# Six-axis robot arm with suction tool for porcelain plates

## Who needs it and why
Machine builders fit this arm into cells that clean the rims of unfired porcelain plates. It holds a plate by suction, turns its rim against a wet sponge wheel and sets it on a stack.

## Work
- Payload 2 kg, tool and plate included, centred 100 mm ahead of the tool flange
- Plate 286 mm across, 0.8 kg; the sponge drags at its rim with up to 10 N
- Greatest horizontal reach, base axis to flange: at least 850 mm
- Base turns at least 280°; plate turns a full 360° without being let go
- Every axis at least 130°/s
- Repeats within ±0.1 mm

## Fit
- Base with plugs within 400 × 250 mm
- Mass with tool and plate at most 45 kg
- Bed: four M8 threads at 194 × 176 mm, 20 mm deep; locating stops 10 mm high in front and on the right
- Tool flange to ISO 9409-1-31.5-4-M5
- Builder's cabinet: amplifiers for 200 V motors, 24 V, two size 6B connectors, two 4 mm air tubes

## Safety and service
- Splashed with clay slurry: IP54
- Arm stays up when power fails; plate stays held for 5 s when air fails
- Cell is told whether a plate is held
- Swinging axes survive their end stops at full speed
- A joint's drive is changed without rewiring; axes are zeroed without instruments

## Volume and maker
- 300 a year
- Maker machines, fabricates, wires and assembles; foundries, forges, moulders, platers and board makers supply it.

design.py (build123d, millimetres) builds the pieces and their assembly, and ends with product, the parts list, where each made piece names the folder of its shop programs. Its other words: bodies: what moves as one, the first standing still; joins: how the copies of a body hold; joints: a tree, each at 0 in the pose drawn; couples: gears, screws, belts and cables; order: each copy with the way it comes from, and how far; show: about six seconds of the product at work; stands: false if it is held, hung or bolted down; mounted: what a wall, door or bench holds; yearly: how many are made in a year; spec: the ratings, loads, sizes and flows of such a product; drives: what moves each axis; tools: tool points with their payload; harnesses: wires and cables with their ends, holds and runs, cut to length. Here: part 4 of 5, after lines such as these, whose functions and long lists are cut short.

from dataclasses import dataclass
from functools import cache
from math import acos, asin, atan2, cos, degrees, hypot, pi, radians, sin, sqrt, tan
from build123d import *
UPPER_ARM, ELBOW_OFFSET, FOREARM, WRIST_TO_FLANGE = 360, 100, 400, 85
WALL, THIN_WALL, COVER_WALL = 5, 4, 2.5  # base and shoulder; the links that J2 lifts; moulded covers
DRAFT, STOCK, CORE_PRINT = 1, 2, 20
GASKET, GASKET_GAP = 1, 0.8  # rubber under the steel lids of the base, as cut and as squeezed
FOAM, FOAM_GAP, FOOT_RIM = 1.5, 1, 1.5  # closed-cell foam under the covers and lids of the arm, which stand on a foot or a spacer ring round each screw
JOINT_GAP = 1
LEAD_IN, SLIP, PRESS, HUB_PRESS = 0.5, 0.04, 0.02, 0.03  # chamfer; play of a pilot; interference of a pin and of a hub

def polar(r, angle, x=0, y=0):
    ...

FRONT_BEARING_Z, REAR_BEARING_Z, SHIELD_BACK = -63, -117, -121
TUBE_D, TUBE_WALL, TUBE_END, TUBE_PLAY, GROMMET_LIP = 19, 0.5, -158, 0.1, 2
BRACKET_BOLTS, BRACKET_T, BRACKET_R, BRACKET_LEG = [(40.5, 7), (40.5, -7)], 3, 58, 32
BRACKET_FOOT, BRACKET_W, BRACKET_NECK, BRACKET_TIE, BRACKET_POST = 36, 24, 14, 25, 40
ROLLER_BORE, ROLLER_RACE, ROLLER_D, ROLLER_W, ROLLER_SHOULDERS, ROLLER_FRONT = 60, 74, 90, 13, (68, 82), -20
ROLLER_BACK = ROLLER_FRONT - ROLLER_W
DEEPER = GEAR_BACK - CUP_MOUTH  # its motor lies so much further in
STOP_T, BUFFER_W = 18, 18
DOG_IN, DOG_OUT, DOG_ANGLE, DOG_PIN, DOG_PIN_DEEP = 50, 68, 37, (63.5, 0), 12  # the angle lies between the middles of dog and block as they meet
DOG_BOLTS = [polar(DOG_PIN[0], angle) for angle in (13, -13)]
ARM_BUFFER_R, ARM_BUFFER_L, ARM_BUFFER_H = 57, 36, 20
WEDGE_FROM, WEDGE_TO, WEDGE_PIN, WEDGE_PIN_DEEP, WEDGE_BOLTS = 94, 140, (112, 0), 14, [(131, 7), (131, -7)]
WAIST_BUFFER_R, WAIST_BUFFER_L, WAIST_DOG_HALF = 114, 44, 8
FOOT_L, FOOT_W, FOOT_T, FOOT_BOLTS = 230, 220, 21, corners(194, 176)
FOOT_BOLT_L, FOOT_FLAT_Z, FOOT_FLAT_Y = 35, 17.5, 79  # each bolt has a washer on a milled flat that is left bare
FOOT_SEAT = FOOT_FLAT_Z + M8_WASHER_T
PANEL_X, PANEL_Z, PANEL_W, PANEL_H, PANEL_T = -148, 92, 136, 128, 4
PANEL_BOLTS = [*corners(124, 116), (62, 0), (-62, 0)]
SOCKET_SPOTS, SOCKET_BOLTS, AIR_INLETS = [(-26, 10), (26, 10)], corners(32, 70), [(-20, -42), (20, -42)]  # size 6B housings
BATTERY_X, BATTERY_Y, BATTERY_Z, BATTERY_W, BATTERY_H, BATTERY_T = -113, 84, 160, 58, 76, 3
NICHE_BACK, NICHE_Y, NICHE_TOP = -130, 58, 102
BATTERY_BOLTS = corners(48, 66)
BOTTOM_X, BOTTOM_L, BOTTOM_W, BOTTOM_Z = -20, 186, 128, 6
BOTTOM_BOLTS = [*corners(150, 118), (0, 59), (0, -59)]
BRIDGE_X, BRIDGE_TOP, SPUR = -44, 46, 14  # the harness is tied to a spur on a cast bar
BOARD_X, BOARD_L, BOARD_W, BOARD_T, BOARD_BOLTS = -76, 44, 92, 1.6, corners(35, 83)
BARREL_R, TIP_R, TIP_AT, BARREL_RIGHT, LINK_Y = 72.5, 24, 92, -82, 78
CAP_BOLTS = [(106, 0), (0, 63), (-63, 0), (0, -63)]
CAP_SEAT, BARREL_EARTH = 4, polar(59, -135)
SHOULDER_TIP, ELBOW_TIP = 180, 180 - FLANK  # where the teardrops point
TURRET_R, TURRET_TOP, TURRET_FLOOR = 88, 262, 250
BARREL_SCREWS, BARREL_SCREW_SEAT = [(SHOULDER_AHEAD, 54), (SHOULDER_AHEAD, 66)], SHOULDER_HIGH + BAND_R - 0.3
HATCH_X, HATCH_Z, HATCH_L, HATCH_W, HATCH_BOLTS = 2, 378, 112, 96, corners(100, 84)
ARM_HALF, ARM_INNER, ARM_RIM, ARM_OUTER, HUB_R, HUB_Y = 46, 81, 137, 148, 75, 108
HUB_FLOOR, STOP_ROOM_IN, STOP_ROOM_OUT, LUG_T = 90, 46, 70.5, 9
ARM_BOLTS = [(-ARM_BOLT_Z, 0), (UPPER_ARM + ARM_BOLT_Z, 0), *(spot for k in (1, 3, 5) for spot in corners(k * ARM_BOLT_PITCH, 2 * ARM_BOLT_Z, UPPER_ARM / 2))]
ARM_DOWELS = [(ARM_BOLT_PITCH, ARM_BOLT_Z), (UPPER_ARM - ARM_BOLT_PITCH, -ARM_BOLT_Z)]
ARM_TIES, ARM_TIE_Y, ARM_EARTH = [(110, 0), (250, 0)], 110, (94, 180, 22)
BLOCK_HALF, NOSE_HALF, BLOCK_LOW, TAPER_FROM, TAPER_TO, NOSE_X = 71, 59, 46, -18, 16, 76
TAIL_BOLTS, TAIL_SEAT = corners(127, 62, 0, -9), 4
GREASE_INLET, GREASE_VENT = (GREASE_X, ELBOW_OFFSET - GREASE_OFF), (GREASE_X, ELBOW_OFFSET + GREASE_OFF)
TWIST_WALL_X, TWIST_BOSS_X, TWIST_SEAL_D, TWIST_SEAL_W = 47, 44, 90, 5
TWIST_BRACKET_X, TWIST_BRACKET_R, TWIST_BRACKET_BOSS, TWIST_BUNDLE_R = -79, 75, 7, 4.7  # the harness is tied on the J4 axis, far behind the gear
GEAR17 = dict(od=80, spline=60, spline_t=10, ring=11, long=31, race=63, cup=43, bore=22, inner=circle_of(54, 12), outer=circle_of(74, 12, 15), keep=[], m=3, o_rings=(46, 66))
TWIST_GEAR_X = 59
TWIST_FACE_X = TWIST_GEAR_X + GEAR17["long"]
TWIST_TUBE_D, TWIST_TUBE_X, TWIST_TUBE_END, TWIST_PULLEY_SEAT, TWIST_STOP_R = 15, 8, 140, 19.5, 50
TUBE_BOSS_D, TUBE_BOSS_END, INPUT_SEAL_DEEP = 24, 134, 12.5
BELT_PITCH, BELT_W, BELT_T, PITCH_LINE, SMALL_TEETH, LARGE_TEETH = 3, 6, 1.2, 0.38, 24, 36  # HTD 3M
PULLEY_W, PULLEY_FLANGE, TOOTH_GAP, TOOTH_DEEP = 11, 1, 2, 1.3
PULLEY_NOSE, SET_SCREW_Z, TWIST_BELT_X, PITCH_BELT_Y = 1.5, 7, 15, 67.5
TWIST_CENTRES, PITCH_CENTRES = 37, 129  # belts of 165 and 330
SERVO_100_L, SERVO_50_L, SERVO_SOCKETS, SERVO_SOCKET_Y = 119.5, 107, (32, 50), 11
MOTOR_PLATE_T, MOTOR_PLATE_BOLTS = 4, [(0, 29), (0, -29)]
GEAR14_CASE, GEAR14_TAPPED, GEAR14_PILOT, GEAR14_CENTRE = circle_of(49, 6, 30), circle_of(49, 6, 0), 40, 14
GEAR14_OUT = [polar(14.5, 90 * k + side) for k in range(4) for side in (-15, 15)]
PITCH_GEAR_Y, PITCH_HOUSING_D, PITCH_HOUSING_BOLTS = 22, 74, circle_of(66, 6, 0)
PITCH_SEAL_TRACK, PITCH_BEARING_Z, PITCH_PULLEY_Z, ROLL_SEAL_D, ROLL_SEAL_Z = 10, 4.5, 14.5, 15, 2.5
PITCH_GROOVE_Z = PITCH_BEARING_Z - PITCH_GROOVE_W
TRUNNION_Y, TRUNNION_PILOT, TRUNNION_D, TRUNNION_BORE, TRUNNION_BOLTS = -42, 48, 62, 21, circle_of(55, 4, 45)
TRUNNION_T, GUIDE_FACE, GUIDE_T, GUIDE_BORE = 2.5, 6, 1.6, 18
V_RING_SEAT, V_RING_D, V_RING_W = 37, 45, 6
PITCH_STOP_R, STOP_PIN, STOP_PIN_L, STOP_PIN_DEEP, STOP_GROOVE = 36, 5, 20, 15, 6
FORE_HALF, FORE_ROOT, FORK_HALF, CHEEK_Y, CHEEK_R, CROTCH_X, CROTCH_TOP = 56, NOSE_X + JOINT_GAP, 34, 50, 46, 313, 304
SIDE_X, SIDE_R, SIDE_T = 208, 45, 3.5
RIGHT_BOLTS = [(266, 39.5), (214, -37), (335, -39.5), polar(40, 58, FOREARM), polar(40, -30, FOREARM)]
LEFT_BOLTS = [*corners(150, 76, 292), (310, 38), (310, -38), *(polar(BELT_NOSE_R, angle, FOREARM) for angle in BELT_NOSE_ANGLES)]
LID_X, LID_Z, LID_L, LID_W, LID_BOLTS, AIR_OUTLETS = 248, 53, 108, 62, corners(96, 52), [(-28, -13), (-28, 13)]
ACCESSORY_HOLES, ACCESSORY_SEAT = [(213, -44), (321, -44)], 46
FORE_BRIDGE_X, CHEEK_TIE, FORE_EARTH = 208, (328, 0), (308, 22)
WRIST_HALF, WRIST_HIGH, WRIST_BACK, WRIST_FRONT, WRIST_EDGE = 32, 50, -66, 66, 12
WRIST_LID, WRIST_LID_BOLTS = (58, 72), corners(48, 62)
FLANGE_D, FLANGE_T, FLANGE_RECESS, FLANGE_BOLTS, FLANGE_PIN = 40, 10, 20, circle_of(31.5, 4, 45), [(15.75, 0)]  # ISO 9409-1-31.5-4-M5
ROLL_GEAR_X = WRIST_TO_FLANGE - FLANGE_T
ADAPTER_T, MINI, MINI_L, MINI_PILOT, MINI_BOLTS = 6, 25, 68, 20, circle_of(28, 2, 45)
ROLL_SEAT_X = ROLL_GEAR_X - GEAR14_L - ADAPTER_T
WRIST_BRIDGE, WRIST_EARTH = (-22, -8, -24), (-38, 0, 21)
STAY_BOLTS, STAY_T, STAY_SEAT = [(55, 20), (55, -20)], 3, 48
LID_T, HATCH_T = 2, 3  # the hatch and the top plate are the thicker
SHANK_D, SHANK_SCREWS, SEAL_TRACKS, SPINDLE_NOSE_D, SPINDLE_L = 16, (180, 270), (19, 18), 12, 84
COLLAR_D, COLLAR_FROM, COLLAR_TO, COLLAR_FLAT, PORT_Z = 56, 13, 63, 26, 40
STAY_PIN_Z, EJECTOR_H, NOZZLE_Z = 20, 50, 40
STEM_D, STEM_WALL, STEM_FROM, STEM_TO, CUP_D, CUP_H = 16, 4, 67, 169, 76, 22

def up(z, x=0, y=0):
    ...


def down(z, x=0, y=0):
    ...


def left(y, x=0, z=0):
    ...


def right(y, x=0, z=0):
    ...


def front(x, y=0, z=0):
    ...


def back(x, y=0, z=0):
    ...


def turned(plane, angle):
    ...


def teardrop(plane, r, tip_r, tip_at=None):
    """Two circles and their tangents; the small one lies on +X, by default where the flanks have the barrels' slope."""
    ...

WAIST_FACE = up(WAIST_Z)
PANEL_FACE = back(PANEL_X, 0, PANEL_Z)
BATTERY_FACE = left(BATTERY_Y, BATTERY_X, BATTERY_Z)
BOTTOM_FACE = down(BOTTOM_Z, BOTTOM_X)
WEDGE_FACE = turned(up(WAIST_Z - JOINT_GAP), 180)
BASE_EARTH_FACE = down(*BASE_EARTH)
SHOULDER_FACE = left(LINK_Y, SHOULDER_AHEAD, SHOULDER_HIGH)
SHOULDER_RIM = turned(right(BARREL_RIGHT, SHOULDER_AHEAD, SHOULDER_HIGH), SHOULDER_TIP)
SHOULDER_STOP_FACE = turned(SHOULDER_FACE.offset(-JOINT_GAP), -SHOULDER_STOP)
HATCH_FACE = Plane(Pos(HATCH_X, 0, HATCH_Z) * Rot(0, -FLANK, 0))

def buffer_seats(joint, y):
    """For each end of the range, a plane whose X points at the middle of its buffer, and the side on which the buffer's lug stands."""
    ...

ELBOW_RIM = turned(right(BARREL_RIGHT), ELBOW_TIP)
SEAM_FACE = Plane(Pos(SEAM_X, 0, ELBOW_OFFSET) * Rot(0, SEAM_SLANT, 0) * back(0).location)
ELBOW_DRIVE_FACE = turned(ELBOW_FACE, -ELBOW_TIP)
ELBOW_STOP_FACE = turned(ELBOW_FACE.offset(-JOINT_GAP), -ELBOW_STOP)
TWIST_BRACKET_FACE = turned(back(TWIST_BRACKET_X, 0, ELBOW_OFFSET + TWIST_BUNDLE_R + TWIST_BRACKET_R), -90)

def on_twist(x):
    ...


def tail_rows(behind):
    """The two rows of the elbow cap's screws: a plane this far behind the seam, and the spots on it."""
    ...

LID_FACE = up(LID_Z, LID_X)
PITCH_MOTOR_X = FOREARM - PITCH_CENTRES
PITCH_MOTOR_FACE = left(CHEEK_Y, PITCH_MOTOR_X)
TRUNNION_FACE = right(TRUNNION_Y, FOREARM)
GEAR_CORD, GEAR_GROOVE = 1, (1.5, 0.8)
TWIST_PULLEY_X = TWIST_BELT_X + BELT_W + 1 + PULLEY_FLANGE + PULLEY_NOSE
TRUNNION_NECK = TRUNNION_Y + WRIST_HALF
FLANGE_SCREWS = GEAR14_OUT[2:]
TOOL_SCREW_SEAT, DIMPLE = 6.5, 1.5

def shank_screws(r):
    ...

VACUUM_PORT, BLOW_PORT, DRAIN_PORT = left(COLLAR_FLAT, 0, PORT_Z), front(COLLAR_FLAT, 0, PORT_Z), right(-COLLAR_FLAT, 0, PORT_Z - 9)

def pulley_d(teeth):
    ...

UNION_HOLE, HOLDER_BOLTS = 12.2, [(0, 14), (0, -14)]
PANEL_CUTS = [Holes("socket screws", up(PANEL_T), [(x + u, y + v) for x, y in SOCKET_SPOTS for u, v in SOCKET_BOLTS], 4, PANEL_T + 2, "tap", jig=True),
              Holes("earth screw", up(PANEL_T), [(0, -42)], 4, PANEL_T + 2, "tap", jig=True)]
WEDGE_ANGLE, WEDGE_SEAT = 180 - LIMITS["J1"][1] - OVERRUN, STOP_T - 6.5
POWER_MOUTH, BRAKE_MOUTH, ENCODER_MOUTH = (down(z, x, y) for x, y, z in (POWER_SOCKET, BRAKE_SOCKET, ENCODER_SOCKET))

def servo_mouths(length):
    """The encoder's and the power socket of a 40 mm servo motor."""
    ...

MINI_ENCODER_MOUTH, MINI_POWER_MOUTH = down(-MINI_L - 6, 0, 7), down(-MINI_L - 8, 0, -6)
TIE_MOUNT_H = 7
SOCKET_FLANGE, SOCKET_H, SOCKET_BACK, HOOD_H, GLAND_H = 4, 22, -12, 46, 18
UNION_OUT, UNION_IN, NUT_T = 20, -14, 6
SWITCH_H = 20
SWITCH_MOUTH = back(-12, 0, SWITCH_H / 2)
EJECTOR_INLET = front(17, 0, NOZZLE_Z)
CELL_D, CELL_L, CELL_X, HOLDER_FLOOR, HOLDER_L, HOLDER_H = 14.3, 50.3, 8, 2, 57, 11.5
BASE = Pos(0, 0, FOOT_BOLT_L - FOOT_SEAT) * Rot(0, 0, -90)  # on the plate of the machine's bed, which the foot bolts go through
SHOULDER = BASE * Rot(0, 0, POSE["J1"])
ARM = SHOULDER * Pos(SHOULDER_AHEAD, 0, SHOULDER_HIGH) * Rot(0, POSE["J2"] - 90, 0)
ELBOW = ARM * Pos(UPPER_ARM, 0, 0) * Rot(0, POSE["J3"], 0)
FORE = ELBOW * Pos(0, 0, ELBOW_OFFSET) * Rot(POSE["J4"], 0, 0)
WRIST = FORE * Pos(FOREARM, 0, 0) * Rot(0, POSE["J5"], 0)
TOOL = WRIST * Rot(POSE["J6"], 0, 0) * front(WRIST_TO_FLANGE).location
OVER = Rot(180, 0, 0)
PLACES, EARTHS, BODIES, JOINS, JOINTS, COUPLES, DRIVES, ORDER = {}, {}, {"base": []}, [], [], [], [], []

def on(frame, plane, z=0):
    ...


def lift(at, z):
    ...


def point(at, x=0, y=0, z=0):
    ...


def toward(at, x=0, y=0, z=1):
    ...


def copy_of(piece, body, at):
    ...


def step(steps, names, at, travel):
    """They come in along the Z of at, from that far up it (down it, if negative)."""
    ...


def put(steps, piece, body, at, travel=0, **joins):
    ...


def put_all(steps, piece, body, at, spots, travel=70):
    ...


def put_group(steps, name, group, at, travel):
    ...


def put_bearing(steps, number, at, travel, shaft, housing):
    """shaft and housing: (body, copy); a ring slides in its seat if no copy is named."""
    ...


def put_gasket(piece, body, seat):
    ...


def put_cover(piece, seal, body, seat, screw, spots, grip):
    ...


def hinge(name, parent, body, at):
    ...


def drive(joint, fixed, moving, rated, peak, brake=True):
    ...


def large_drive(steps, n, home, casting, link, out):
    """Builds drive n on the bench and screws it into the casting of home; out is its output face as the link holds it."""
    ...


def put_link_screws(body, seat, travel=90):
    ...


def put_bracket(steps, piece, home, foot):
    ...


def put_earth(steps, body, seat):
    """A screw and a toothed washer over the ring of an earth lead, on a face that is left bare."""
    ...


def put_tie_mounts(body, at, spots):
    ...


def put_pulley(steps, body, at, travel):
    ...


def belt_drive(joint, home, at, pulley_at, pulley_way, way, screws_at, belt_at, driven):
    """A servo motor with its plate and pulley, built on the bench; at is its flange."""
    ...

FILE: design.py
def make_belt(teeth, centres):
    """The belt's back, from the driven pulley at the origin to the motor's on +X; its teeth are left off."""
    with BuildPart() as belt:
        for thick, mode in ((BELT_T, Mode.ADD), (0, Mode.SUBTRACT)):
            extrude(teardrop(Plane.XY, pulley_d(teeth) / 2 + thick, pulley_d(SMALL_TEETH) / 2 + thick, centres), BELT_W, mode=mode)
    return belt.part


DRIVE_AT = {1: on(BASE, WAIST_FACE), 2: on(SHOULDER, turned(SHOULDER_FACE, SHOULDER_TIP)), 3: on(ELBOW, ELBOW_DRIVE_FACE),
            4: on(ELBOW, front(0, TWIST_CENTRES, ELBOW_OFFSET)), 5: on(FORE, PITCH_MOTOR_FACE), 6: on(WRIST, front(ROLL_SEAT_X))}
MOTOR_AT = {**DRIVE_AT, 2: lift(DRIVE_AT[2], -DEEPER), 4: DRIVE_AT[4] * Rot(0, 0, 90)}
PANEL_AT = on(BASE, PANEL_FACE, GASKET_GAP + PANEL_T)
LID_AT = on(FORE, LID_FACE, FOAM_GAP + HATCH_T)
SWITCH_AT = LID_AT * Pos(*AIR_OUTLETS[1], UNION_IN) * OVER
HOLDER_AT = on(BASE, BATTERY_FACE, GASKET_GAP) * OVER
STANDOFF_AT = on(BASE, up(BOTTOM_Z - GASKET_GAP - LID_T, BOARD_X))


def fit_twist_shaft(steps, block):
    """Every ring and hub is pressed on with the shaft's other end on the table of the press, so that no force passes through a bearing."""
    axis, bench = on(FORE, front(0)), []
    shaft = put(bench, "J4 input shaft", "J4 input", axis)
    put(bench, "Wave generator 17", "J4 input", on(FORE, back(TWIST_GEAR_X)), 80, press=shaft)
    put_bearing(bench, 6804, lift(axis, TWIST_GEAR_X - 7), -60, ("J4 input", shaft), ("elbow", block))
    put_bearing(bench, 6804, lift(axis, TWIST_FACE_X), 30, ("J4 input", shaft), ("forearm", None))
    put(steps, "J4 input seal", "elbow", lift(axis, TWIST_GEAR_X - INPUT_SEAL_DEEP), 50, press=block)
    put_group(steps, "J4 shaft", bench, axis, 80)  # the block is warmed to take the rear bearing
    put(steps, "Large pulley", "J4 input", on(FORE, back(TWIST_PULLEY_X)), 140, press=shaft)


def put_dog(steps, body, casting, at):
    put(steps, "Dowel 6x20", body, at * Pos(*DOG_PIN, -DOG_PIN_DEEP), 40, press=casting)
    put(steps, "Stop dog", body, at, 40)
    put_all(steps, "Cap screw M5x30", body, lift(at, STOP_T), DOG_BOLTS)


def fit_main_axes():
    hinge("J1", "base", "shoulder", lift(DRIVE_AT[1], -35))
    hinge("J2", "shoulder", "upper arm", lift(DRIVE_AT[2], ROLLER_BACK + ROLLER_W / 2))
    hinge("J3", "upper arm", "elbow", lift(DRIVE_AT[3], -35))
    base = put(ORDER, "Base", "base", BASE)
    put_earth(ORDER, "base", on(BASE, turned(BASE_EARTH_FACE, 180)))
    large_drive(ORDER, 1, "base", base, "shoulder", on(SHOULDER, WAIST_FACE))
    stop = on(BASE, WEDGE_FACE)
    put(ORDER, "Dowel 8x24", "base", stop * Pos(*WEDGE_PIN, -WEDGE_PIN_DEEP), 30, press=base)
    wedge = put(ORDER, "Stop wedge", "base", stop, 30)
    put_all(ORDER, "Cap screw M6x25", "base", lift(stop, WEDGE_SEAT), WEDGE_BOLTS)
    for side in (1, -1):
        put(ORDER, "Waist buffer", "base", stop * Rot(0, 0, side * WEDGE_ANGLE) * Pos(WAIST_BUFFER_R, -side * (WAIST_DOG_HALF + BUFFER_W / 2)), 30, glue=wedge)
    shoulder = put(ORDER, "Shoulder", "shoulder", SHOULDER, 40)
    put_link_screws("shoulder", on(SHOULDER, up(TURRET_FLOOR)), 190)
    large_drive(ORDER, 2, "shoulder", shoulder, "upper arm", on(ARM, left(LINK_Y)))
    put_bracket(ORDER, "Cable bracket", "shoulder", on(MOTOR_AT[2], down(SHIELD_BACK)))
    put_earth(ORDER, "shoulder", on(SHOULDER, SHOULDER_RIM) * Pos(*BARREL_EARTH))
    put_dog(ORDER, "shoulder", shoulder, on(SHOULDER, SHOULDER_STOP_FACE))
    bench = []
    arm = put(bench, "Upper arm", "upper arm", ARM)
    for seat, side in buffer_seats("J2", LINK_Y) + buffer_seats("J3", LINK_Y):
        lug = on(ARM, seat) * Pos(ARM_BUFFER_R, side * ARM_BUFFER_L / 2) * Rot(-side * DRAFT, 0, 0)
        put(bench, "Arm buffer", "upper arm", lug * Pos(0, -side * ARM_BUFFER_L / 2, -ARM_BUFFER_H - JOINT_GAP), 40, glue=arm)
    put_group(ORDER, "upper arm", bench, DRIVE_AT[2], 40)
    put_link_screws("upper arm", on(ARM, left(HUB_FLOOR)))
    put_earth(ORDER, "upper arm", on(ARM, turned(left(*ARM_EARTH), 180)))
    bench = []
    block = put(bench, "Elbow block", "elbow", ELBOW)
    large_drive(bench, 3, "elbow", block, "upper arm", on(ARM, left(LINK_Y, UPPER_ARM)))
    shield = on(MOTOR_AT[3], down(SHIELD_BACK))
    put(bench, "Cable bracket", "elbow", shield, 70)
    put_all(bench, "Bracket post", "elbow", lift(shield, BRACKET_T), BRACKET_BOLTS)
    put_bracket(bench, "J4 cable bracket", "elbow", shield * Pos(2 * BRACKET_BOLTS[0][0], 0, BRACKET_T + BRACKET_POST) * Rot(0, 0, 180))  # as at J4, it holds the harness on the axis
    put_earth(bench, "elbow", on(ELBOW, ELBOW_RIM) * Pos(*BARREL_EARTH))
    put_dog(bench, "elbow", block, on(ELBOW, ELBOW_STOP_FACE))
    put(bench, "Set screw M6x6", "elbow", on(ELBOW, right(-NOSE_HALF, *GREASE_VENT)), 30)
    put(bench, "J4 grease nipple", "elbow", on(ELBOW, right(-NOSE_HALF, *GREASE_INLET)), 30)
    put(bench, "Wrist stop pin", "elbow", on(ELBOW, on_twist(NOSE_X - STOP_PIN_DEEP)) * Pos(0, TWIST_STOP_R), 30, press=block)
    put(bench, "J4 seal", "elbow", on(ELBOW, on_twist(NOSE_X - LEAD_IN)) * OVER, -30, press=block)
    fit_twist_shaft(bench, block)
    put_group(ORDER, "elbow", bench, DRIVE_AT[3], -40)
    put_link_screws("upper arm", on(ARM, left(HUB_FLOOR, UPPER_ARM)))


def fit_forearm():
    axis, gear, bench = on(FORE, front(0)), on(FORE, back(TWIST_GEAR_X)), []
    hinge("J4", "elbow", "forearm", lift(axis, TWIST_FACE_X - 11))
    hinge("J4 input", "elbow", "J4 input", lift(axis, TWIST_GEAR_X - 3))
    forearm, cam, wheel = put(bench, "Forearm", "forearm", FORE), "Wave generator 17-1", "Large pulley-1"
    put(bench, "J4 input seal", "forearm", on(FORE, back(TWIST_FACE_X + INPUT_SEAL_DEEP)), 40, press=forearm)
    duct = put(bench, "J4 cable tube", "forearm", axis, -70, glue=forearm)  # a mandrel holds it on the axis, and at its depth, while it bonds
    put(bench, "J4 tube grommet", "forearm", on(FORE, back(TWIST_TUBE_END)), press=duct)
    bench[-1]["path"] = [toward(FORE, 7, z=0), toward(FORE, z=15), toward(FORE, 90, z=0), toward(FORE, z=70)]
    put(bench, "Flexspline O-ring", "forearm", lift(gear, GEAR_GROOVE[1] / 2 - GEAR17["long"]), 100)
    flexspline, *_ = step(bench, [copy_of("Flexspline 17", "forearm", gear), copy_of("Cross roller outer ring 17", "forearm", gear),
                                  copy_of("Circular spline 17", "elbow", gear), copy_of("Cross roller inner ring 17", "elbow", gear)], gear, 100)
    put_all(bench, "Cap screw M3x30", "forearm", lift(gear, -GEAR17["ring"]), GEAR17["outer"], 100)
    put(bench, "Spline O-ring", "elbow", lift(gear, -GEAR_GROOVE[1] / 2), 70)
    put_group(ORDER, "forearm", bench, axis, 110)
    put_all(ORDER, "Cap screw M3x16", "elbow", on(FORE, back(TWIST_WALL_X + STOCK)), GEAR17["inner"], 180)
    put(ORDER, "J4 tube grommet", "forearm", lift(axis, TWIST_TUBE_X), -130, press=duct)
    COUPLES.append({"follows": "J4 input", "drive": "J4", "ratio": -80, "between": [cam, flexspline], "unit": True})
    motor = belt_drive("J4", "elbow", DRIVE_AT[4], lift(DRIVE_AT[4], TWIST_BELT_X - 1 - PULLEY_FLANGE - PULLEY_NOSE), 1, -1, DRIVE_AT[4] * OVER, lift(axis, TWIST_BELT_X), wheel)
    drive("J4", *motor, 22, 43)  # the gear's rating; the motor gives 0.32 Nm x 1.5 x 80 x 0.68
    put_bracket(ORDER, "J4 cable bracket", "elbow", on(ELBOW, TWIST_BRACKET_FACE))

def fit_wrist():
    cheek, gear, bench = on(FORE, left(CHEEK_Y, FOREARM)), on(FORE, right(PITCH_GEAR_Y, FOREARM)), []
    hinge("J5", "forearm", "wrist", lift(cheek, -20))
    hinge("J5 input", "forearm", "J5 input", lift(cheek, PITCH_BEARING_Z + 5))
    wrist, top = put(bench, "Wrist housing", "wrist", WRIST), on(WRIST, up(STAY_SEAT))
    put(bench, "Swivel stay", "wrist", top, 20)
    put_all(bench, "Button screw M4x8", "wrist", lift(top, STAY_T), STAY_BOLTS)
    put_earth(bench, "wrist", on(WRIST, turned(back(*WRIST_EARTH), -30)))
    put_group(ORDER, "wrist", bench, on(FORE, front(0)), 110)

    bench = []
    housing, shaft = put(bench, "J5 bearing housing", "forearm", cheek), ("J5 input", "J5 input shaft-1")
    for z in (PITCH_BEARING_Z + 5, PITCH_BEARING_Z):
        put_bearing(bench, "688-2RS", lift(cheek, z), -30, shaft, ("forearm", housing))
    put(bench, "J5 circlip", "forearm", on(cheek, down(PITCH_BEARING_Z)), 30, snap=housing)
    put(bench, "J5 input seal", "forearm", on(cheek, down(PITCH_GROOVE_Z)), 30, press=housing)
    put(bench, "J5 input shaft", "J5 input", cheek, -40)  # a sleeve backs the inner rings
    wheel = put_pulley(bench, "J5 input", lift(cheek, PITCH_PULLEY_Z), 30)
    put(bench, "Wrist gear O-ring", "forearm", lift(cheek, GEAR_GROOVE[1] / 2), -30)
    cam, flexspline, _ = step(bench, [copy_of("Wave generator 14", "J5 input", gear), copy_of("Flexspline 14", "wrist", on(WRIST, right(PITCH_GEAR_Y))), copy_of("Gear case 14", "forearm", gear)], gear, 40)
    put_all(bench, "Cap screw M3x10", "forearm", lift(cheek, 5), GEAR14_TAPPED)
    put_group(ORDER, "J5 gear", bench, cheek, 50)
    put_all(ORDER, "Cap screw M3x12", "forearm", lift(cheek, 5), PITCH_HOUSING_BOLTS)
    put_all(ORDER, "Cap screw M3x10", "wrist", on(WRIST, right(PITCH_GEAR_Y - WALL)), GEAR14_OUT, 90)
    put_bearing(ORDER, "S6805-2RS", on(WRIST, right(7 - WRIST_HALF)), 50, ("forearm", "Trunnion-1"), ("wrist", wrist))
    trunnion, bench = on(FORE, TRUNNION_FACE), []
    pivot = put(bench, "Trunnion", "forearm", trunnion)
    put(bench, "J5 seal", "forearm", lift(trunnion, TRUNNION_NECK + V_RING_W), -30, press=pivot)
    put_group(ORDER, "trunnion", bench, trunnion, 40)
    put_all(ORDER, "Button screw M3x8", "forearm", lift(trunnion, TRUNNION_T), TRUNNION_BOLTS)
    put(ORDER, "Loop guide", "forearm", trunnion, 40, press=pivot)
    put(ORDER, "Wrist stop pin", "forearm", on(FORE, right(STOP_PIN_L + LEAD_IN - CHEEK_Y, FOREARM + PITCH_STOP_R)), 40, press="Forearm-1")
    JOINS.append([cam, shaft[1], "glue"])
    COUPLES.append({"follows": "J5 input", "drive": "J5", "ratio": -100, "between": [cam, flexspline], "unit": True})
    outboard = on(FORE, right(PITCH_BELT_Y + BELT_W + 1 + PULLEY_FLANGE + PULLEY_NOSE, PITCH_MOTOR_X))
    motor = belt_drive("J5", "forearm", DRIVE_AT[5], outboard, -1, 1, lift(DRIVE_AT[5], MOTOR_PLATE_T), on(FORE, turned(left(PITCH_BELT_Y, FOREARM), 180)), wheel)
    drive("J5", *motor, 7.8, 28)  # the gear's rating; the motor gives 0.16 Nm x 100 x 0.65

    seat, gear, bench = DRIVE_AT[6], on(WRIST, front(ROLL_GEAR_X)), []
    hinge("J6", "wrist", "flange", lift(gear, -7))
    hinge("J6 rotor", "wrist", "J6 rotor", seat)
    motor, shaft = step(bench, [copy_of("J6 motor", "wrist", seat), copy_of("J6 motor shaft", "J6 rotor", seat)], seat, 0)
    adapter = put(bench, "J6 motor adapter", "wrist", seat, 30)
    put_all(bench, "Cap screw M2.5x8", "wrist", lift(seat, ADAPTER_T - 2), MINI_BOLTS)
    put(bench, "J6 input seal", "wrist", lift(seat, ROLL_SEAL_Z), 30, press=adapter)
    put(bench, "Wrist gear O-ring", "wrist", lift(seat, ADAPTER_T - GEAR_GROOVE[1] / 2), 30)
    cam, flexspline, _ = step(bench, [copy_of("Wave generator 14", "J6 rotor", gear), copy_of("Flexspline 14", "flange", lift(TOOL, -FLANGE_T)), copy_of("Gear case 14", "wrist", gear)], gear, 30)
    put_group(ORDER, "J6 drive", bench, gear, 120)
    put(ORDER, "Wrist ring", "wrist", gear, 30)
    put_all(ORDER, "Cap screw M3x40", "wrist", gear, GEAR14_CASE)
    put(ORDER, "Tool flange", "flange", lift(TOOL, -FLANGE_T), 30)
    put_all(ORDER, "Cap screw M3x12", "flange", lift(TOOL, -4), FLANGE_SCREWS)
    JOINS.append([cam, shaft, "glue"])
    COUPLES.append({"follows": "J6 rotor", "drive": "J6", "ratio": -100, "between": [cam, flexspline], "unit": True})
    drive("J6", motor, shaft, 6, 18, brake=False)  # the motor's rating, 0.095 and 0.28 Nm x 100 x 0.65
    put_earth(ORDER, "forearm", on(FORE, turned(right(TRUNNION_Y, *FORE_EARTH), 180)))
    put_tie_mounts("upper arm", on(ARM, left(ARM_TIE_Y)), ARM_TIES)
    put_tie_mounts("forearm", on(FORE, right(TRUNNION_Y)), [CHEEK_TIE])


def put_unions(steps, body, at, spots, thick, piece="Air union"):
    put_all(steps, piece, body, at, spots, 30)
    put_all(steps, "Union nut", body, lift(at, -thick - NUT_T), spots, -30)


def fit_covers():
    bench = []
    put(bench, "Connector panel", "base", put_gasket("Panel gasket", "base", on(BASE, PANEL_FACE)))
    sockets = put_all(bench, "Panel socket", "base", PANEL_AT, SOCKET_SPOTS)
    put_all(bench, "Cap screw M4x8", "base", lift(PANEL_AT, SOCKET_FLANGE), PANEL_CUTS[0].spots)
    put_unions(bench, "base", PANEL_AT, AIR_INLETS, PANEL_T)
    put_earth(bench, "base", PANEL_AT * Pos(*PANEL_CUTS[1].spots[0], -PANEL_T) * Rot(0, 0, 90) * OVER)
    put_group(ORDER, "panel", bench, PANEL_AT, 70)
    put_all(ORDER, "Button screw M4x10", "base", PANEL_AT, PANEL_BOLTS)

    bench = []
    at = put_gasket("Battery gasket", "base", on(BASE, BATTERY_FACE))
    put(bench, "Battery cover", "base", at)
    holder = put(bench, "Battery holder", "base", HOLDER_AT, 30)
    put_all(bench, "Button screw M3x5", "base", lift(HOLDER_AT, HOLDER_FLOOR), HOLDER_BOLTS)
    cells = step(bench, [copy_of("Lithium cell", "base", on(HOLDER_AT, right(CELL_L / 2, x, HOLDER_FLOOR + CELL_D / 2))) for x in (CELL_X, -CELL_X)], HOLDER_AT, 30)
    JOINS.extend([cell, holder, "snap"] for cell in cells)
    put_group(ORDER, "battery", bench, at, 40)
    put_all(ORDER, "Button screw M3x8", "base", lift(at, BATTERY_T), BATTERY_BOLTS)

    bench = []
    at = put_gasket("Bottom gasket", "base", on(BASE, BOTTOM_FACE))
    plate = put(bench, "Bottom plate", "base", at)
    JOINS.extend([post, plate, "press"] for post in put_all(bench, "Standoff", "base", STANDOFF_AT, BOARD_BOLTS, -20))
    put(bench, "Junction board", "base", lift(STANDOFF_AT, 8), 30)  # in service it is reached through the opening behind the connector panel
    put_all(bench, "Button screw M3x6", "base", lift(STANDOFF_AT, 8 + BOARD_T), BOARD_BOLTS)
    put_group(ORDER, "bottom", bench, at, 40)
    put_all(ORDER, "Button screw M4x8", "base", lift(at, LID_T), BOTTOM_BOLTS)

    put_all(ORDER, "Spacer ring M4", "shoulder", on(SHOULDER, HATCH_FACE), HATCH_BOLTS)
    put_cover("Shoulder hatch", "Hatch gasket", "shoulder", on(SHOULDER, HATCH_FACE), "Button screw M4x10", HATCH_BOLTS, HATCH_T)
    put_cover("Motor cap", "Cap gasket", "shoulder", on(SHOULDER, SHOULDER_RIM), "Cap screw M5x12", CAP_BOLTS, CAP_SEAT)
    JOINS.extend([pin, "Upper arm-1", "press"] for pin in put_all(ORDER, "Dowel 5x12", "upper arm", on(ARM, left(ARM_RIM - 7)), ARM_DOWELS))
    put_cover("Arm cover", None, "upper arm", on(ARM, left(ARM_RIM)), "Cap screw M4x12", ARM_BOLTS, 5)  # metal to metal, with flange sealant: it closes the beam against torsion
    put_cover("Motor cap", "Cap gasket", "elbow", on(ELBOW, ELBOW_RIM), "Cap screw M5x12", CAP_BOLTS, CAP_SEAT)
    put_gasket("Elbow gasket", "elbow", on(ELBOW, SEAM_FACE))
    step(ORDER, [copy_of("Elbow cap", "elbow", ELBOW)], on(ELBOW, back(0)), 60)
    for seat, spots in tail_rows(TAIL_SEAT):
        put_all(ORDER, "Cap screw M4x12", "elbow", on(ELBOW, seat), spots)
    put_cover("Motor cover", "Motor cover gasket", "forearm", on(FORE, right(-CHEEK_Y)), "Button screw M3x10", RIGHT_BOLTS, SIDE_T)
    put_cover("Belt cover", "Belt cover gasket", "forearm", on(FORE, left(CHEEK_Y)), "Button screw M3x10", LEFT_BOLTS, SIDE_T)
    put_all(ORDER, "Spacer ring M3", "wrist", on(WRIST, back(WRIST_BACK)), WRIST_LID_BOLTS)
    put_cover("Wrist lid", "Wrist gasket", "wrist", on(WRIST, back(WRIST_BACK)), "Button screw M3x8", WRIST_LID_BOLTS, LID_T)
    put_all(ORDER, "Button screw M3x6", "forearm", on(FORE, up(ACCESSORY_SEAT)), ACCESSORY_HOLES)

    bench = []
    put_all(ORDER, "Spacer ring M3", "forearm", on(FORE, LID_FACE), LID_BOLTS)
    put(bench, "Top plate", "forearm", put_gasket("Top gasket", "forearm", on(FORE, LID_FACE)))
    put_unions(bench, "forearm", LID_AT, AIR_OUTLETS[:1], HATCH_T)
    put_unions(bench, "forearm", LID_AT, AIR_OUTLETS[1:], HATCH_T, "Sensing union")
    put(bench, "Vacuum switch", "forearm", SWITCH_AT, 30)
    put(bench, "Non-return valve", "forearm", lift(SWITCH_AT, SWITCH_H), 30)
    put_group(ORDER, "top plate", bench, LID_AT, 70)
    put_all(ORDER, "Button screw M3x8", "forearm", LID_AT, LID_BOLTS)
    hoods = put_all(ORDER, "Cable hood", "base", lift(PANEL_AT, SOCKET_H), SOCKET_SPOTS)
    JOINS.extend([hood, socket, "clamp"] for hood, socket in zip(hoods, sockets))  # by the connector's locking lever, which is not drawn
    put_all(ORDER, "Cap screw M4x8", "shoulder", on(SHOULDER, up(BARREL_SCREW_SEAT)), BARREL_SCREWS)
    for x, y in FOOT_BOLTS:
        for piece, z in (("Washer M8", FOOT_FLAT_Z), ("Foot bolt", FOOT_SEAT)):
            put(ORDER, piece, "base", BASE * Pos(x, y, z))
            ORDER[-1]["path"] = [toward(BASE, z=45), toward(BASE, 0, y / 2, 0)]


def fit_tool():
    bench = []
    adapter = put(bench, "Tool adapter", "flange", TOOL)
    put(bench, "Diamond pin", "flange", TOOL * Pos(*FLANGE_PIN[0]), -30, press=adapter)
    put_group(ORDER, "tool adapter", bench, TOOL, 30)
    put_all(ORDER, "Cap screw M5x14", "flange", lift(TOOL, TOOL_SCREW_SEAT), FLANGE_BOLTS)
    bench, swivel = [], []
    spindle, collar = put(bench, "Tool spindle", "flange", TOOL), put(swivel, "Swivel collar", "wrist", TOOL)
    for piece, end in (("Rear swivel seal", down(COLLAR_FROM)), ("Front swivel seal", up(COLLAR_TO))):
        put(swivel, piece, "wrist", on(TOOL, end, -12), 30, press=collar)
    put(swivel, "Dowel 6x32", "wrist", on(TOOL, left(COLLAR_D / 2 - 8, 0, STAY_PIN_Z)), 30, press=collar)  # the ejector's block turns 2 mm over its end
    for piece, port in (("Ejector", VACUUM_PORT), ("Air fitting", BLOW_PORT), ("Drain plug", DRAIN_PORT)):
        put(swivel, piece, "wrist", on(TOOL, port), 30)
    put_bearing(bench, "S6804-2RS", lift(TOOL, COLLAR_FROM), 80, ("flange", spindle), ("wrist", collar))
    put_group(bench, "swivel", swivel, TOOL, 80)  # a sleeve backs the rear bearing's outer ring
    put_bearing(bench, "S6903-2RS", lift(TOOL, COLLAR_TO - 7), 40, ("flange", spindle), ("wrist", collar))
    put(bench, "Circlip", "flange", lift(TOOL, COLLAR_TO), 30, snap=spindle)
    stem = put(bench, "Tool stem", "flange", TOOL, 30, glue=spindle)
    put(bench, "Suction cup", "flange", lift(TOOL, STEM_TO), 30, glue=stem)  # screwed in with locking compound, as J6 turns it both ways
    put_group(ORDER, "tool", bench, TOOL, 40)
    for side in shank_screws(SHANK_D / 2 - DIMPLE + 16):
        put(ORDER, "Set screw M6x16", "flange", on(TOOL, side), 30)
    put(ORDER, "Porcelain plate", "flange", lift(TOOL, STEM_TO + CUP_H), 60)  # no join holds it but the vacuum, 230 N at -0.6 bar


fit_main_axes()
fit_forearm()
fit_wrist()
LAST_TIE_SCREW, = ORDER[-1]["put"]
fit_covers()
fit_tool()


# ---------------------------------------------------------------- Wiring
# The controller stands in a cabinet of its own and holds the mains fuses, the six amplifiers, the fused brake outputs, the two air valves, and the two-channel stop circuit, which cuts motor and brake power.
# Motor rail: 200 V three-phase from each amplifier, through the power socket; J1 and J2 2.6 A (7.8 peak), J3 1.4 A, J4 0.9 A, J5 0.6 A, J6 0.4 A.
# Brake rail: 24 V, a switched wire for each of J1 to J5, 0.3 A, and one return, through the power socket.
# Earth: from the power socket to a screw on the panel and on each of the six links, and to every motor. Two AWG18 wires run to the elbow and one on to the forearm; the wrist's screw, the farthest, lies 0.08 ohm from the socket.
# Sensor rail: 24 V 0.3 A through the signal socket and the junction board's fuse, to the board's converter and to the vacuum switch in the forearm, whose two outputs are the controller's hand inputs.
# Encoder rail: 5 V 0.6 A from that converter, 4.85 V at J6. J1 and J2 have an RS-485 line each; J3 to J6 have addresses and share a third. Each line is a twisted pair, screened as far as the wrist's plug and earthed at the board.
# Backup rail: 3.6 V from two lithium cells, each through its own fuse, resistor and diode on the junction board.
# Air: two 3 mm lines from the panel to the forearm, and 4 mm tubes on to the ejector and the blow-off port. Non-return valves in the ejector and ahead of the vacuum switch keep the vacuum if the air fails.
# Twist: wires, cables and hoses lie loose and greased in a sleeve, and are tied on both sides of each axis with it in the middle of its range. J1 and J4 twist them by 360 and 500 degrees a metre (560 and 520 along the axis alone); only fine single wires cross J5, at 900.
# Every single wire in the arm is insulated for 600 V. Each harness is finished and tested on the bench: its housings pass the tubes one after another.

HAND_NETS, SUPPLY_NETS, CELL_NETS = ["+24V", "HAND1", "HAND2"], ["+5V", "GND", "VBAT"], ["CELL1", "GND", "CELL2"]
DATA_NETS = {line: [f"D{line}P", f"D{line}N", "SCREEN"] for line in (1, 2, 3)}
ENCODER_NETS = {line: SUPPLY_NETS + nets for line, nets in DATA_NETS.items()}
SIGNAL_NETS = [*(net for nets in DATA_NETS.values() for net in nets), "24V_IN", "GND", "CELL_SENSE", "HAND1", "HAND2", "SCREEN"]
ARM_NETS = ENCODER_NETS[3] + HAND_NETS
MOTOR_WIRES = {1: (22, 2.6), 2: (22, 2.6), 3: (24, 1.4), 4: (26, 0.9), 5: (26, 0.6), 6: (26, 0.4)}  # AWG, amps
PHASES = {n: [f"{phase}{n}" for phase in "UVW"] for n in MOTOR_WIRES}
WIRES = {**{net: (gauge, colour, amps) for n, (gauge, amps) in MOTOR_WIRES.items() for net, colour in zip(PHASES[n], ("red", "white", "black"))},
         **{f"BRAKE{n}": (26, "yellow", 0.3) for n in range(1, 6)}, "BRAKE_0V": (26, "blue", 0.3), "PE": (22, "green-yellow", 0),
         "+5V": (28, "red", 0.1), "GND": (28, "black", 0.1), "VBAT": (28, "orange", 0.01), "+24V": (28, "brown", 0.03), "HAND1": (28, "violet", 0.03), "HAND2": (28, "white", 0.03)}
# The nets of each kind of end, pin by pin; the last word of an end's name is its kind
PINS = {"power": [*(net for nets in PHASES.values() for net in nets), *(f"BRAKE{n}" for n in range(1, 6)), "BRAKE_0V", "PE"],
        **{f"motor{n}": [*PHASES[n], "PE", *([f"BRAKE{n}", "BRAKE_0V"] if n in (4, 5) else [])] for n in PHASES},
        **{f"brake{n}": [f"BRAKE{n}", "BRAKE_0V"] for n in (1, 2, 3)}, **{f"encoder{n}": ENCODER_NETS[min(n, 3)] for n in PHASES},
        "X2": [*PHASES[2], "PE", "BRAKE2", "BRAKE_0V", "PE", "PE"], "X3": [*PHASES[3], "PE"], "X4": [*PHASES[4], "PE", "BRAKE3", "BRAKE4", "BRAKE5", "BRAKE_0V"],
        "X5": PHASES[5] + PHASES[6], "X6": [*PHASES[6], "PE", "PE"], "X7": ["BRAKE5", "BRAKE_0V", "PE"],
        "signals": ARM_NETS, "switch": ["+24V", "GND", "HAND1", "HAND2"], "earth": ["PE"], "returns": ["PE", "BRAKE_0V"], "splices": ["PE", *ENCODER_NETS[3], "BRAKE_0V"]}
HOUSINGS = {"X2": "Micro-Fit 2x4", "X3": "Micro-Fit 2x2", "X4": "Micro-Fit 2x4", "X5": "Micro-Fit 2x3", "X6": "Micro-Fit 2x3", "X7": "Micro-Fit 2x2", "signals": "DF11 10", "encoder6": "DF11 6", "air1": "fitting", "air2": "fitting"}
TRUNK = {"PE": (18, 0), "BRAKE_0V": (24, 1.5), "+5V": (22, 0.4), "GND": (22, 0.4)}  # AWG and amps of wires that serve several axes
EARTHED = ["base", "shoulder", "arm", "elbow", "wrist", "forearm", "panel"]
CONTACT_PITCH, HOSE, INNER_HOSE = 6, {"kind": "blue PU hose", "d": 4}, {"kind": "blue PU hose", "d": 3}
DATA_CABLE, DATA_COLOURS = {"kind": "3x0.08 screened robot cable, a twisted pair and its drain", "d": 3.5}, ("blue", "white", "grey")


def end(copy, by, at, **more):
    return {"on": copy, "by": by, "at": point(at), "out": toward(at), "row": toward(at, 1, z=0), **more}


def tie(copy, at):
    return {"tie": copy, "at": point(at), "along": toward(at)}


def led(frame, *points):
    return [point(frame, *p) for p in points]


def contacts(n, count):
    """The back of a panel socket, with its contacts in rows of four."""
    at = PANEL_AT * Pos(*SOCKET_SPOTS[n - 1], SOCKET_BACK) * OVER
    return end(f"Panel socket-{n}", "spring", at, pins={str(k + 1): point(at, (k % 4 - 1.5) * CONTACT_PITCH, (k // 4 - 3) * CONTACT_PITCH) for k in range(count)})


def union(n, outside):
    piece, k = ("Air union", n) if n < 4 else ("Sensing union", 1)
    at = PLACES[piece][k - 1]
    return end(f"{piece}-{k}", "fitting", lift(at, UNION_OUT) if outside else lift(at, UNION_IN) * OVER)


def earth_rings(*links):
    return {f"{link} earth": {"on": screw, "by": "ring M4", "at": point(seat), "out": toward(seat, 1, z=0), "row": toward(seat)} for link, (screw, seat) in zip(EARTHED, EARTHS.items()) if link in links}


def splices(body, frame, at, along):
    return {"by": "splice", "body": body, "at": point(frame, *at), "along": toward(frame, *along)}


def motor_plugs(n, **more):
    at = MOTOR_AT[n]
    if n <= 3:
        return {f"motor{n}": end(DRIVES[n - 1]["by"][0], "Micro-Fit 2x2", on(at, POWER_MOUTH), **more), f"encoder{n}": end(f"Encoder head-{n}", "JST GH 6", on(at, ENCODER_MOUTH), **more),
                f"brake{n}": end(f"Brake field-{n}", "JST XH 2", on(at, BRAKE_MOUTH), **more)}
    encoder, power = (MINI_ENCODER_MOUTH, MINI_POWER_MOUTH) if n == 6 else servo_mouths(SERVO_100_L if n == 4 else SERVO_50_L)
    return {f"motor{n}": end(f"J{n} motor-1", "Micro-Fit 2x2" if n == 6 else "Micro-Fit 2x3", on(at, power), **more), f"encoder{n}": end(f"J{n} motor-1", "JST GH 6", on(at, encoder), **more)}


# The harnesses part behind the connector panel and under the arm's cover, the elbow cap and the motor cover, so that each link and drive comes off with no contact drawn
BASE_PLUGS = {f"base {kind}": on(BASE, down(112, -74, y)) for kind, y in (("X2", -36), ("X3", -20), ("X4", -4), ("X5", 12))}
ARM_PLUGS = {f"arm {kind}": on(ARM, front(UPPER_ARM / 2, y, z)) for kind, y, z in (("X3", 113, -13), ("X4", 113, 0), ("X5", 131, -13), ("signals", 131, 0), ("air1", 119, 12), ("air2", 129, 12))}
ELBOW_PLUGS = {f"elbow {kind}": on(ELBOW, up(z, x, y)) for kind, x, y, z in (("signals", -72, -53, 98), ("X5", -74, -39, 100), ("X7", -74, -24, 100), ("air1", -52, -48, 104), ("air2", -52, -32, 104))}
WRIST_PLUGS = {"wrist X6": on(FORE, front(268, -57, -28)), "wrist encoder6": on(FORE, front(276, -68, -14))}


def kind_of(name):
    return name.split()[-1]


def halves(plugs, body, mate, outward):
    """One half of each inline pair; outward is the half whose wires go on toward the tool."""
    return {name: {"by": HOUSINGS[kind_of(name)], "body": body, "at": point(at), "out": toward(at, z=1 if outward else -1), "row": toward(at, 1, z=0), "mates": f"{mate}.{name}",
                   **({"keyed": "plug and receptacle change sides"} if kind_of(name) == "X2" else {})} for name, at in plugs.items()}


def pin(name, net):
    return str(PINS[kind_of(name)].index(net) + 1)


def wire(net, first, second, size=None):
    gauge, colour, amps = WIRES[net]
    gauge, amps = size or (gauge, amps)
    return [net, first, second, f"AWG{gauge} PTFE flex 600 V {colour}", *([amps] if amps else [])]


def feed(sources, *ends, trunk=False):
    """A wire for each net of these ends but the data, from the first of the sources that has it."""
    return [wire(net, next(f"{source}.{pin(source, net)}" for source in sources if net in PINS[kind_of(source)]), f"{name}.{pin(name, net)}", TRUNK.get(net) if trunk else None)
            for name in ends for net in dict.fromkeys(PINS[kind_of(name)]) if net in WIRES]


def data_line(line, first, second):
    return {**DATA_CABLE, "from": first, "to": second, "cores": [[net, pin(first, net), pin(second, net), colour, 0.1] for net, colour in zip(DATA_NETS[line], DATA_COLOURS)]}


def air_lines(first, second):
    return [{**INNER_HOSE, "from": f"{first} air{n}", "to": f"{second} air{n}"} for n in (1, 2)]


def sleeved(*via):
    return {"via": list(via), "cover": "braid"}


def on_board(ref):
    return {"board": "Junction board-1", "ref": ref}


def harness(name, ends, holds, runs, wires, cables):
    return {"name": name, "after": LAST_TIE_SCREW, "ends": ends, "holds": holds, "runs": runs, "wires": wires, "cables": cables}


BORE = [(0, 0, TUBE_END - 7), (0, 0, TUBE_END / 2), (0, 0, 8)]


def base_harness():
    """From the power socket to the J1 drive and the base's plugs."""
    ends = {"power": contacts(2, len(PINS["power"])), "board encoder1": on_board("J2"), **motor_plugs(1), **earth_rings("panel", "base"),
            "returns": splices("base", BASE, (-108, -20, 140), (1, 0, 1)), **halves(BASE_PLUGS, "base", "Shoulder harness", False)}
    wires = [*feed(["power"], "returns", trunk=True), *feed(["returns", "power"], "panel earth", "base earth", "base X3", "base X4", trunk=True), *feed(["returns", "power"], "motor1", "brake1", "base X2", "base X5"),
             *(wire("PE", "returns.1", f"base X2.{k}") for k in (7, 8)), *feed(["board encoder1"], "encoder1")]
    holds = {"spur": tie("Base-1", on(BASE, front(BRIDGE_X, 0, BRIDGE_TOP - 11.5))),
             "wall": {"by": "tape", "on": "Base-1", "at": point(BASE, -88, WALL + 2 - NICHE_Y, 88), "along": toward(BASE, z=-1)}}
    runs = [
        ["power", 70, "returns"],
        ["panel earth", 115, *led(BASE, (-122, -2, 84)), "returns"],
        *(["returns", length, name] for name, length in zip(BASE_PLUGS, (66, 62, 66, 76))),
        ["returns", 95, *led(BASE, (-90, -34, 146)), "wall", 94, *led(BASE, (-80, -30, 44)), "spur"],
        ["base earth", 72, *led(BASE, (-64, -32, 33), (-66, -12, 33)), "spur"],
        ["board encoder1", 80, "spur"],
        ["spur", 100, *led(BASE, (-8, 24, 56)), "motor1"],
        ["spur", 105, *led(BASE, (-8, -30, 56)), "brake1"],
        ["spur", 75, *led(BASE, (-6, -12, 46)), "encoder1"],
    ]
    return harness("Base harness", ends, holds, runs, wires, [data_line(1, "board encoder1", "encoder1")])


def shoulder_harness():
    """From the base's plugs, the junction board and the air unions through J1 to the J2 drive, and through J2 to the upper arm's plugs."""
    ends = {**halves(BASE_PLUGS, "base", "Base harness", True), "board encoder2": on_board("J5"), "board signals": on_board("J4"), "panel air1": union(1, False), "panel air2": union(2, False),
            **motor_plugs(2), **earth_rings("shoulder", "arm"), **halves(ARM_PLUGS, "upper arm", "Elbow harness", False)}
    wires = [*feed(["base X2"], "motor2", "brake2"), wire("PE", "base X2.7", "shoulder earth.1"), wire("PE", "base X2.8", "arm earth.1", (20, 0)), *feed(["board encoder2"], "encoder2"),
             *(each for kind in ("X3", "X4", "X5") for each in feed([f"base {kind}"], f"arm {kind}", trunk=True)), *feed(["board signals"], "arm signals", trunk=True)]
    cables = [data_line(2, "board encoder2", "encoder2"), data_line(3, "board signals", "arm signals"), *air_lines("panel", "arm")]
    holds = {"base": tie("Base-1", on(BASE, front(BRIDGE_X, 0, BRIDGE_TOP + 6.2))),
             "shoulder": tie("Cable bracket-1", on(MOTOR_AT[2], down(SHIELD_BACK - BRACKET_TIE, BRACKET_R + 6.2))),
             "arm": tie("Tie mount-1", on(ARM, front(ARM_TIES[0][0], ARM_TIE_Y + TIE_MOUNT_H + 5.2)))}
    runs = [
        *([name, length, "base"] for name, length in zip(BASE_PLUGS, (80, 70, 66, 68))),
        ["board encoder2", 90, "base"],
        ["board signals", 92, "base"],
        ["panel air1", 142, *led(BASE, (-108, 42, 62), (-80, 36, 70)), "base"],
        ["panel air2", 142, *led(BASE, (-112, -30, 72), (-90, -22, 88)), "base"],
        sleeved("base", 440, *led(BASE, (-12, 0, 58)), *led(DRIVE_AT[1], *BORE), *led(SHOULDER, (0, 0, 315), (6, -12, 348), (28, -55, 353)), "shoulder"),
        ["shoulder", 125, *led(MOTOR_AT[2], (50, 14, -177), (14, 36, -171)), "motor2"],
        ["shoulder", 120, *led(MOTOR_AT[2], (50, -16, -173), (14, -38, -167)), "brake2"],
        ["shoulder", 120, *led(MOTOR_AT[2], (52, -8, -183), (14, -19, -187)), "encoder2"],
        ["shoulder", 140, *led(MOTOR_AT[2], (56, 16, -161), (30, 42, -148), (0, 48, -134)), "shoulder earth"],
        sleeved("shoulder", 476, *led(MOTOR_AT[2], (57, 0, -185), (32, 0, -198), (7, 0, -185), *BORE[:2]), *led(DRIVE_AT[2], BORE[2]), *led(ARM, (12, 116, 0), (45, 127, 0)), "arm"),
        ["arm", 75, "arm earth"],
        *(["arm", 72, name] for name in ARM_PLUGS),
    ]
    return harness("Shoulder harness", ends, holds, runs, wires, cables)


def elbow_harness():
    """From the upper arm's plugs through J3 to a tie on its axis, and from there to the J3 drive, the J4 motor and the elbow's plugs."""
    ends = {**halves(ARM_PLUGS, "upper arm", "Shoulder harness", True), **motor_plugs(3), **motor_plugs(4), **earth_rings("elbow"),
            "splices": splices("elbow", DRIVE_AT[3], (BRACKET_R + 5.4, 0, -178), (0, 0, 1)), **halves(ELBOW_PLUGS, "elbow", "Forearm lead", False)}
    sources = ["splices", "arm X3", "arm X4", "arm X5", "arm signals"]
    wires = [*feed(sources[1:], "splices", trunk=True), wire("PE", "arm X4.4", "splices.1", TRUNK["PE"]),
             *feed(sources, "motor3", "brake3", "encoder3", "motor4", "encoder4", "elbow earth"), *feed(sources, "elbow X5", "elbow X7", "elbow signals", trunk=True)]
    cables = [data_line(3, "arm signals", "splices"), *(data_line(3, "splices", name) for name in ("encoder3", "encoder4", "elbow signals")), *air_lines("arm", "elbow")]
    holds = {"arm": tie("Tie mount-2", on(ARM, front(ARM_TIES[1][0], ARM_TIE_Y + TIE_MOUNT_H + 5.2))),
             "axis": tie("J4 cable bracket-1", on(DRIVE_AT[3], down(SHIELD_BACK - BRACKET_T - BRACKET_POST - BRACKET_TIE, 0.6))),
             "elbow": tie("Cable bracket-2", on(DRIVE_AT[3], up(SHIELD_BACK - BRACKET_TIE, BRACKET_R + 5.4)))}
    runs = [
        *([name, 70, "arm"] for name in ARM_PLUGS),
        sleeved("arm", 330, *led(ARM, (UPPER_ARM - 45, 127, 0), (UPPER_ARM - 12, 116, 0)), *led(DRIVE_AT[3], *BORE[:0:-1]), "axis"),
        ["axis", 115, *led(DRIVE_AT[3], (0, 20, -212)), "motor3"],
        ["axis", 120, *led(DRIVE_AT[3], (-10, -20, -212)), "brake3"],
        ["axis", 125, *led(DRIVE_AT[3], (-6, 14, -212), (-8, 38, -190)), "elbow earth"],
        ["axis", 112, *led(DRIVE_AT[3], (9, 0, -215), (32, 0, -223), (55, 0, -211)), "splices"],
        ["splices", 115, *led(DRIVE_AT[3], (52, -9, -202), (18, -20, -200)), "encoder3"],
        ["splices", 32, "elbow"],
        ["elbow", 112, *led(ELBOW, (-60, -25, 48), (-68, 18, 52)), "motor4"],
        ["elbow", 128, *led(ELBOW, (-62, -25, 44), (-82, 14, 48)), "encoder4"],
        ["elbow", 112, *led(ELBOW, (-56, -28, 46), (-68, -42, 70)), "elbow signals"],
        ["elbow", 88, *led(ELBOW, (-62, -40, 50)), "elbow X5"],
        ["elbow", 96, *led(ELBOW, (-64, -30, 48)), "elbow X7"],
        ["elbow", 92, *led(ELBOW, (-50, -42, 56)), "elbow air1"],
        ["elbow", 97, *led(ELBOW, (-50, -38, 52)), "elbow air2"],
    ]
    return harness("Elbow harness", ends, holds, runs, wires, cables)

def forearm_lead():
    """From the elbow's plugs along the J4 axis to the J5 motor, the top plate and the wrist's plugs."""
    ends = {**halves(ELBOW_PLUGS, "elbow", "Elbow harness", True), **halves(WRIST_PLUGS, "forearm", "Wrist lead", False), **motor_plugs(5), **earth_rings("forearm"),
            "splices": splices("forearm", FORE, (238, -26, 10), (0, -1, 0)), "switch": end("Vacuum switch-1", "JST GH 4", on(SWITCH_AT, SWITCH_MOUTH)),
            "top air1": union(3, False), "top air2": end("Non-return valve-1", "fitting", lift(SWITCH_AT, SWITCH_H + UNION_OUT))}
    sources = ["splices", "elbow X5", "elbow X7", "elbow signals"]
    wires = [*feed(sources[1:], "splices", trunk=True), *feed(sources, "motor5", "encoder5", "switch", "forearm earth", "wrist X6", "wrist encoder6"), wire("PE", "splices.1", "wrist X6.5")]
    cables = [data_line(3, "elbow signals", "splices"), data_line(3, "splices", "encoder5"), data_line(3, "splices", "wrist encoder6"), *air_lines("elbow", "top")]
    holds = {"axis": tie("J4 cable bracket-2", on(ELBOW, on_twist(TWIST_BRACKET_X - BRACKET_TIE))), "forearm": tie("Forearm-1", on(FORE, front(FORE_BRIDGE_X)))}
    runs = [
        ["elbow signals", 125, *led(ELBOW, (-84, -52, 130), (-114, -42, 120), (-127, -16, 104)), "axis"],
        ["elbow X5", 110, *led(ELBOW, (-86, -36, 132), (-110, -30, 120), (-122, -12, 104)), "axis"],
        ["elbow X7", 100, *led(ELBOW, (-86, -22, 130), (-108, -18, 122), (-120, -6, 106)), "axis"],
        ["elbow air1", 148, *led(ELBOW, (-68, -44, 140), (-100, -30, 133), (-124, -12, 112)), "axis"],
        ["elbow air2", 150, *led(ELBOW, (-66, -24, 142), (-98, 0, 136), (-124, 8, 114)), "axis"],
        sleeved("axis", 320, *led(ELBOW, (0, 0, ELBOW_OFFSET)), *led(FORE, (TWIST_TUBE_END, 0, 0)), "forearm"),
        ["forearm", 125, *led(FORE, (230, -12, 4), (220, -32, 2), (204, -26, 6), (216, -15, 22)), "top air1"],
        ["forearm", 122, *led(FORE, (231, 12, -3), (230, 35, -17), (221, 29, -35), (219, 15, -23)), "top air2"],
        ["forearm", 120, *led(FORE, (228, 4, 12), (210, 0, 22), (190, 6, 26)), "switch"],
        ["forearm", 78, *led(FORE, (230, -8, -4), (226, -22, -16), (216, -12, -22)), "motor5"],
        ["forearm", 47, "splices"],
        ["splices", 150, *led(FORE, (226, -4, 14), (200, -6, 14), (192, -22, -2), (210, -27, -10)), "encoder5"],
        ["splices", 80, *led(FORE, (248, -42, 24), (270, -44, 26)), "forearm earth"],
        ["splices", 70, *led(FORE, (238, -48, -10)), "wrist X6"],
        ["splices", 72, *led(FORE, (246, -58, -2)), "wrist encoder6"],
    ]
    return harness("Forearm lead", ends, holds, runs, wires, cables)


def wrist_lead():
    """Fine wires in a sleeve: from the plugs under the motor cover, in one wide bend over the guide and through the trunnion, to the J6 motor."""
    ends = {**halves(WRIST_PLUGS, "forearm", "Forearm lead", True), **motor_plugs(6), **earth_rings("wrist")}
    wires = [*feed(["wrist X6"], "motor6"), *feed(["wrist encoder6"], "encoder6"), wire("PE", "wrist X6.5", "wrist earth.1"),
             *([net, f"wrist encoder6.{k}", f"encoder6.{k}", f"AWG28 PTFE flex 600 V twisted {colour}", 0.1] for k, (net, colour) in enumerate(zip(DATA_NETS[3], DATA_COLOURS), len(SUPPLY_NETS) + 1))]
    holds = {"cheek": tie("Tie mount-3", on(FORE, front(CHEEK_TIE[0], TRUNNION_Y - TIE_MOUNT_H - 2.2))), "wrist": tie("Wrist housing-1", on(lift(WRIST, 2), back(*WRIST_BRIDGE)))}
    runs = [
        ["wrist X6", 65, "cheek"],
        {"via": ["wrist encoder6", 58, "cheek"], "cover": "twisted"},
        sleeved("cheek", 135, *led(FORE, (375, -55, 0), (FOREARM, -36, 0)), *led(WRIST, (-2, -20, -10)), "wrist"),
        ["wrist", 55, *led(WRIST, (-52, -6, -19)), "motor6"],
        {"via": ["wrist", 85, *led(WRIST, (-46, -10, -21), (-62, -7, -7), (-52, -1, 7)), "encoder6"], "cover": "twisted"},
        ["wrist", 70, *led(WRIST, (-38, -16, -20), (-41, -24, -2)), "wrist earth"],
    ]
    return harness("Wrist lead", ends, holds, runs, wires, [])


def lead(name, first, second, length, points=(), **more):
    return {"name": name, "ends": {"a": first, "b": second}, "runs": [["a", length, *points, "b"]], **more}


def supply(name, start, x, y, heading, length, cable):
    """A line that goes on across the floor to the controller's cabinet."""
    return lead(name, start, {"by": "open", "at": point(BASE, x, y, cable["d"] / 2 + 1), "out": toward(BASE, *polar(1, heading), 0.25)}, length, cables=[{**cable, "from": "a", "to": "b"}])


def hood(n):
    return end(f"Panel socket-{n}", "heavy-duty", lift(PLACES["Cable hood"][n - 1], HOOD_H + GLAND_H), drawn=f"Cable hood-{n}", keyed="coding pins")


TOOL_TUBE = [{**HOSE, "from": "a", "to": "b"}]  # both tubes have slack for the whole range of J5, more than the work on plates needs
HARNESSES = [
    base_harness(),
    shoulder_harness(),
    elbow_harness(),
    forearm_lead(),
    wrist_lead(),
    lead("Signal lead", contacts(1, len(SIGNAL_NETS)), {"board": "Junction board-1", "ref": "J1"}, 150, led(BASE, (-105, 40, 100), (-84, 40, 62)), after="@panel",
         cables=[{**DATA_CABLE, "from": "a", "to": "b", "cores": [[net, str(k), str(k), colour, 0.1] for k, (net, colour) in enumerate(zip(nets, DATA_COLOURS), 3 * line - 2)]} for line, nets in DATA_NETS.items()],
         wires=[[SIGNAL_NETS[k - 1], f"a.{k}", f"b.{k}", f"AWG24 PTFE 600 V {colour}", 0.3] for k, colour in enumerate(("red", "black", "orange", "brown", "violet", "grey"), 3 * len(DATA_NETS) + 1)]),
    lead("Battery lead", end("Battery holder-1", "lead", on(HOLDER_AT, up(HOLDER_H, 0, 2 - HOLDER_L / 2))), {"board": "Junction board-1", "ref": "J3", "keyed": "red housing"}, 110, [*led(BASE, (-108, 40, 140)), "wall", 118, *led(BASE, (-80, 48, 66), (-58, 50, 56))], after="@battery",
         holds={"wall": {"by": "tape", "on": "Base-1", "at": point(BASE, -96, NICHE_Y - WALL - 1.1, 92), "along": toward(BASE, z=-1)}},
         wires=[[net, f"a.{k}", f"b.{k}", f"AWG26 {'black' if net == 'GND' else 'red'}", 0.01] for k, net in enumerate(CELL_NETS, 1)]),
    supply("Signal cable", hood(1), -360, -30, 50, 180, {"kind": "6x2x0.25 screened cable, each pair screened", "d": 11, "amps": 0.3}),
    supply("Power cable", hood(2), -350, -125, 70, 200, {"kind": "25x0.5 screened cable", "d": 13, "amps": 2.6}),
    supply("Vacuum air", union(1, True), -192, -112, 110, 180, HOSE),
    supply("Blow-off air", union(2, True), -184, -116, 110, 135, HOSE),
    lead("Ejector tube", union(3, True), end("Ejector-1", "fitting", on(PLACES["Ejector"][0], EJECTOR_INLET)), 460, led(FORE, (230, -8, 125), (270, 45, 160), (320, 115, 150), (340, 100, 115)), cables=TOOL_TUBE),
    lead("Blow-off tube", union(4, True), end("Air fitting-1", "fitting", lift(PLACES["Air fitting"][0], UNION_OUT)), 470, led(FORE, (234, 20, 135), (290, 80, 165), (385, 120, 135)), cables=TOOL_TUBE),
]
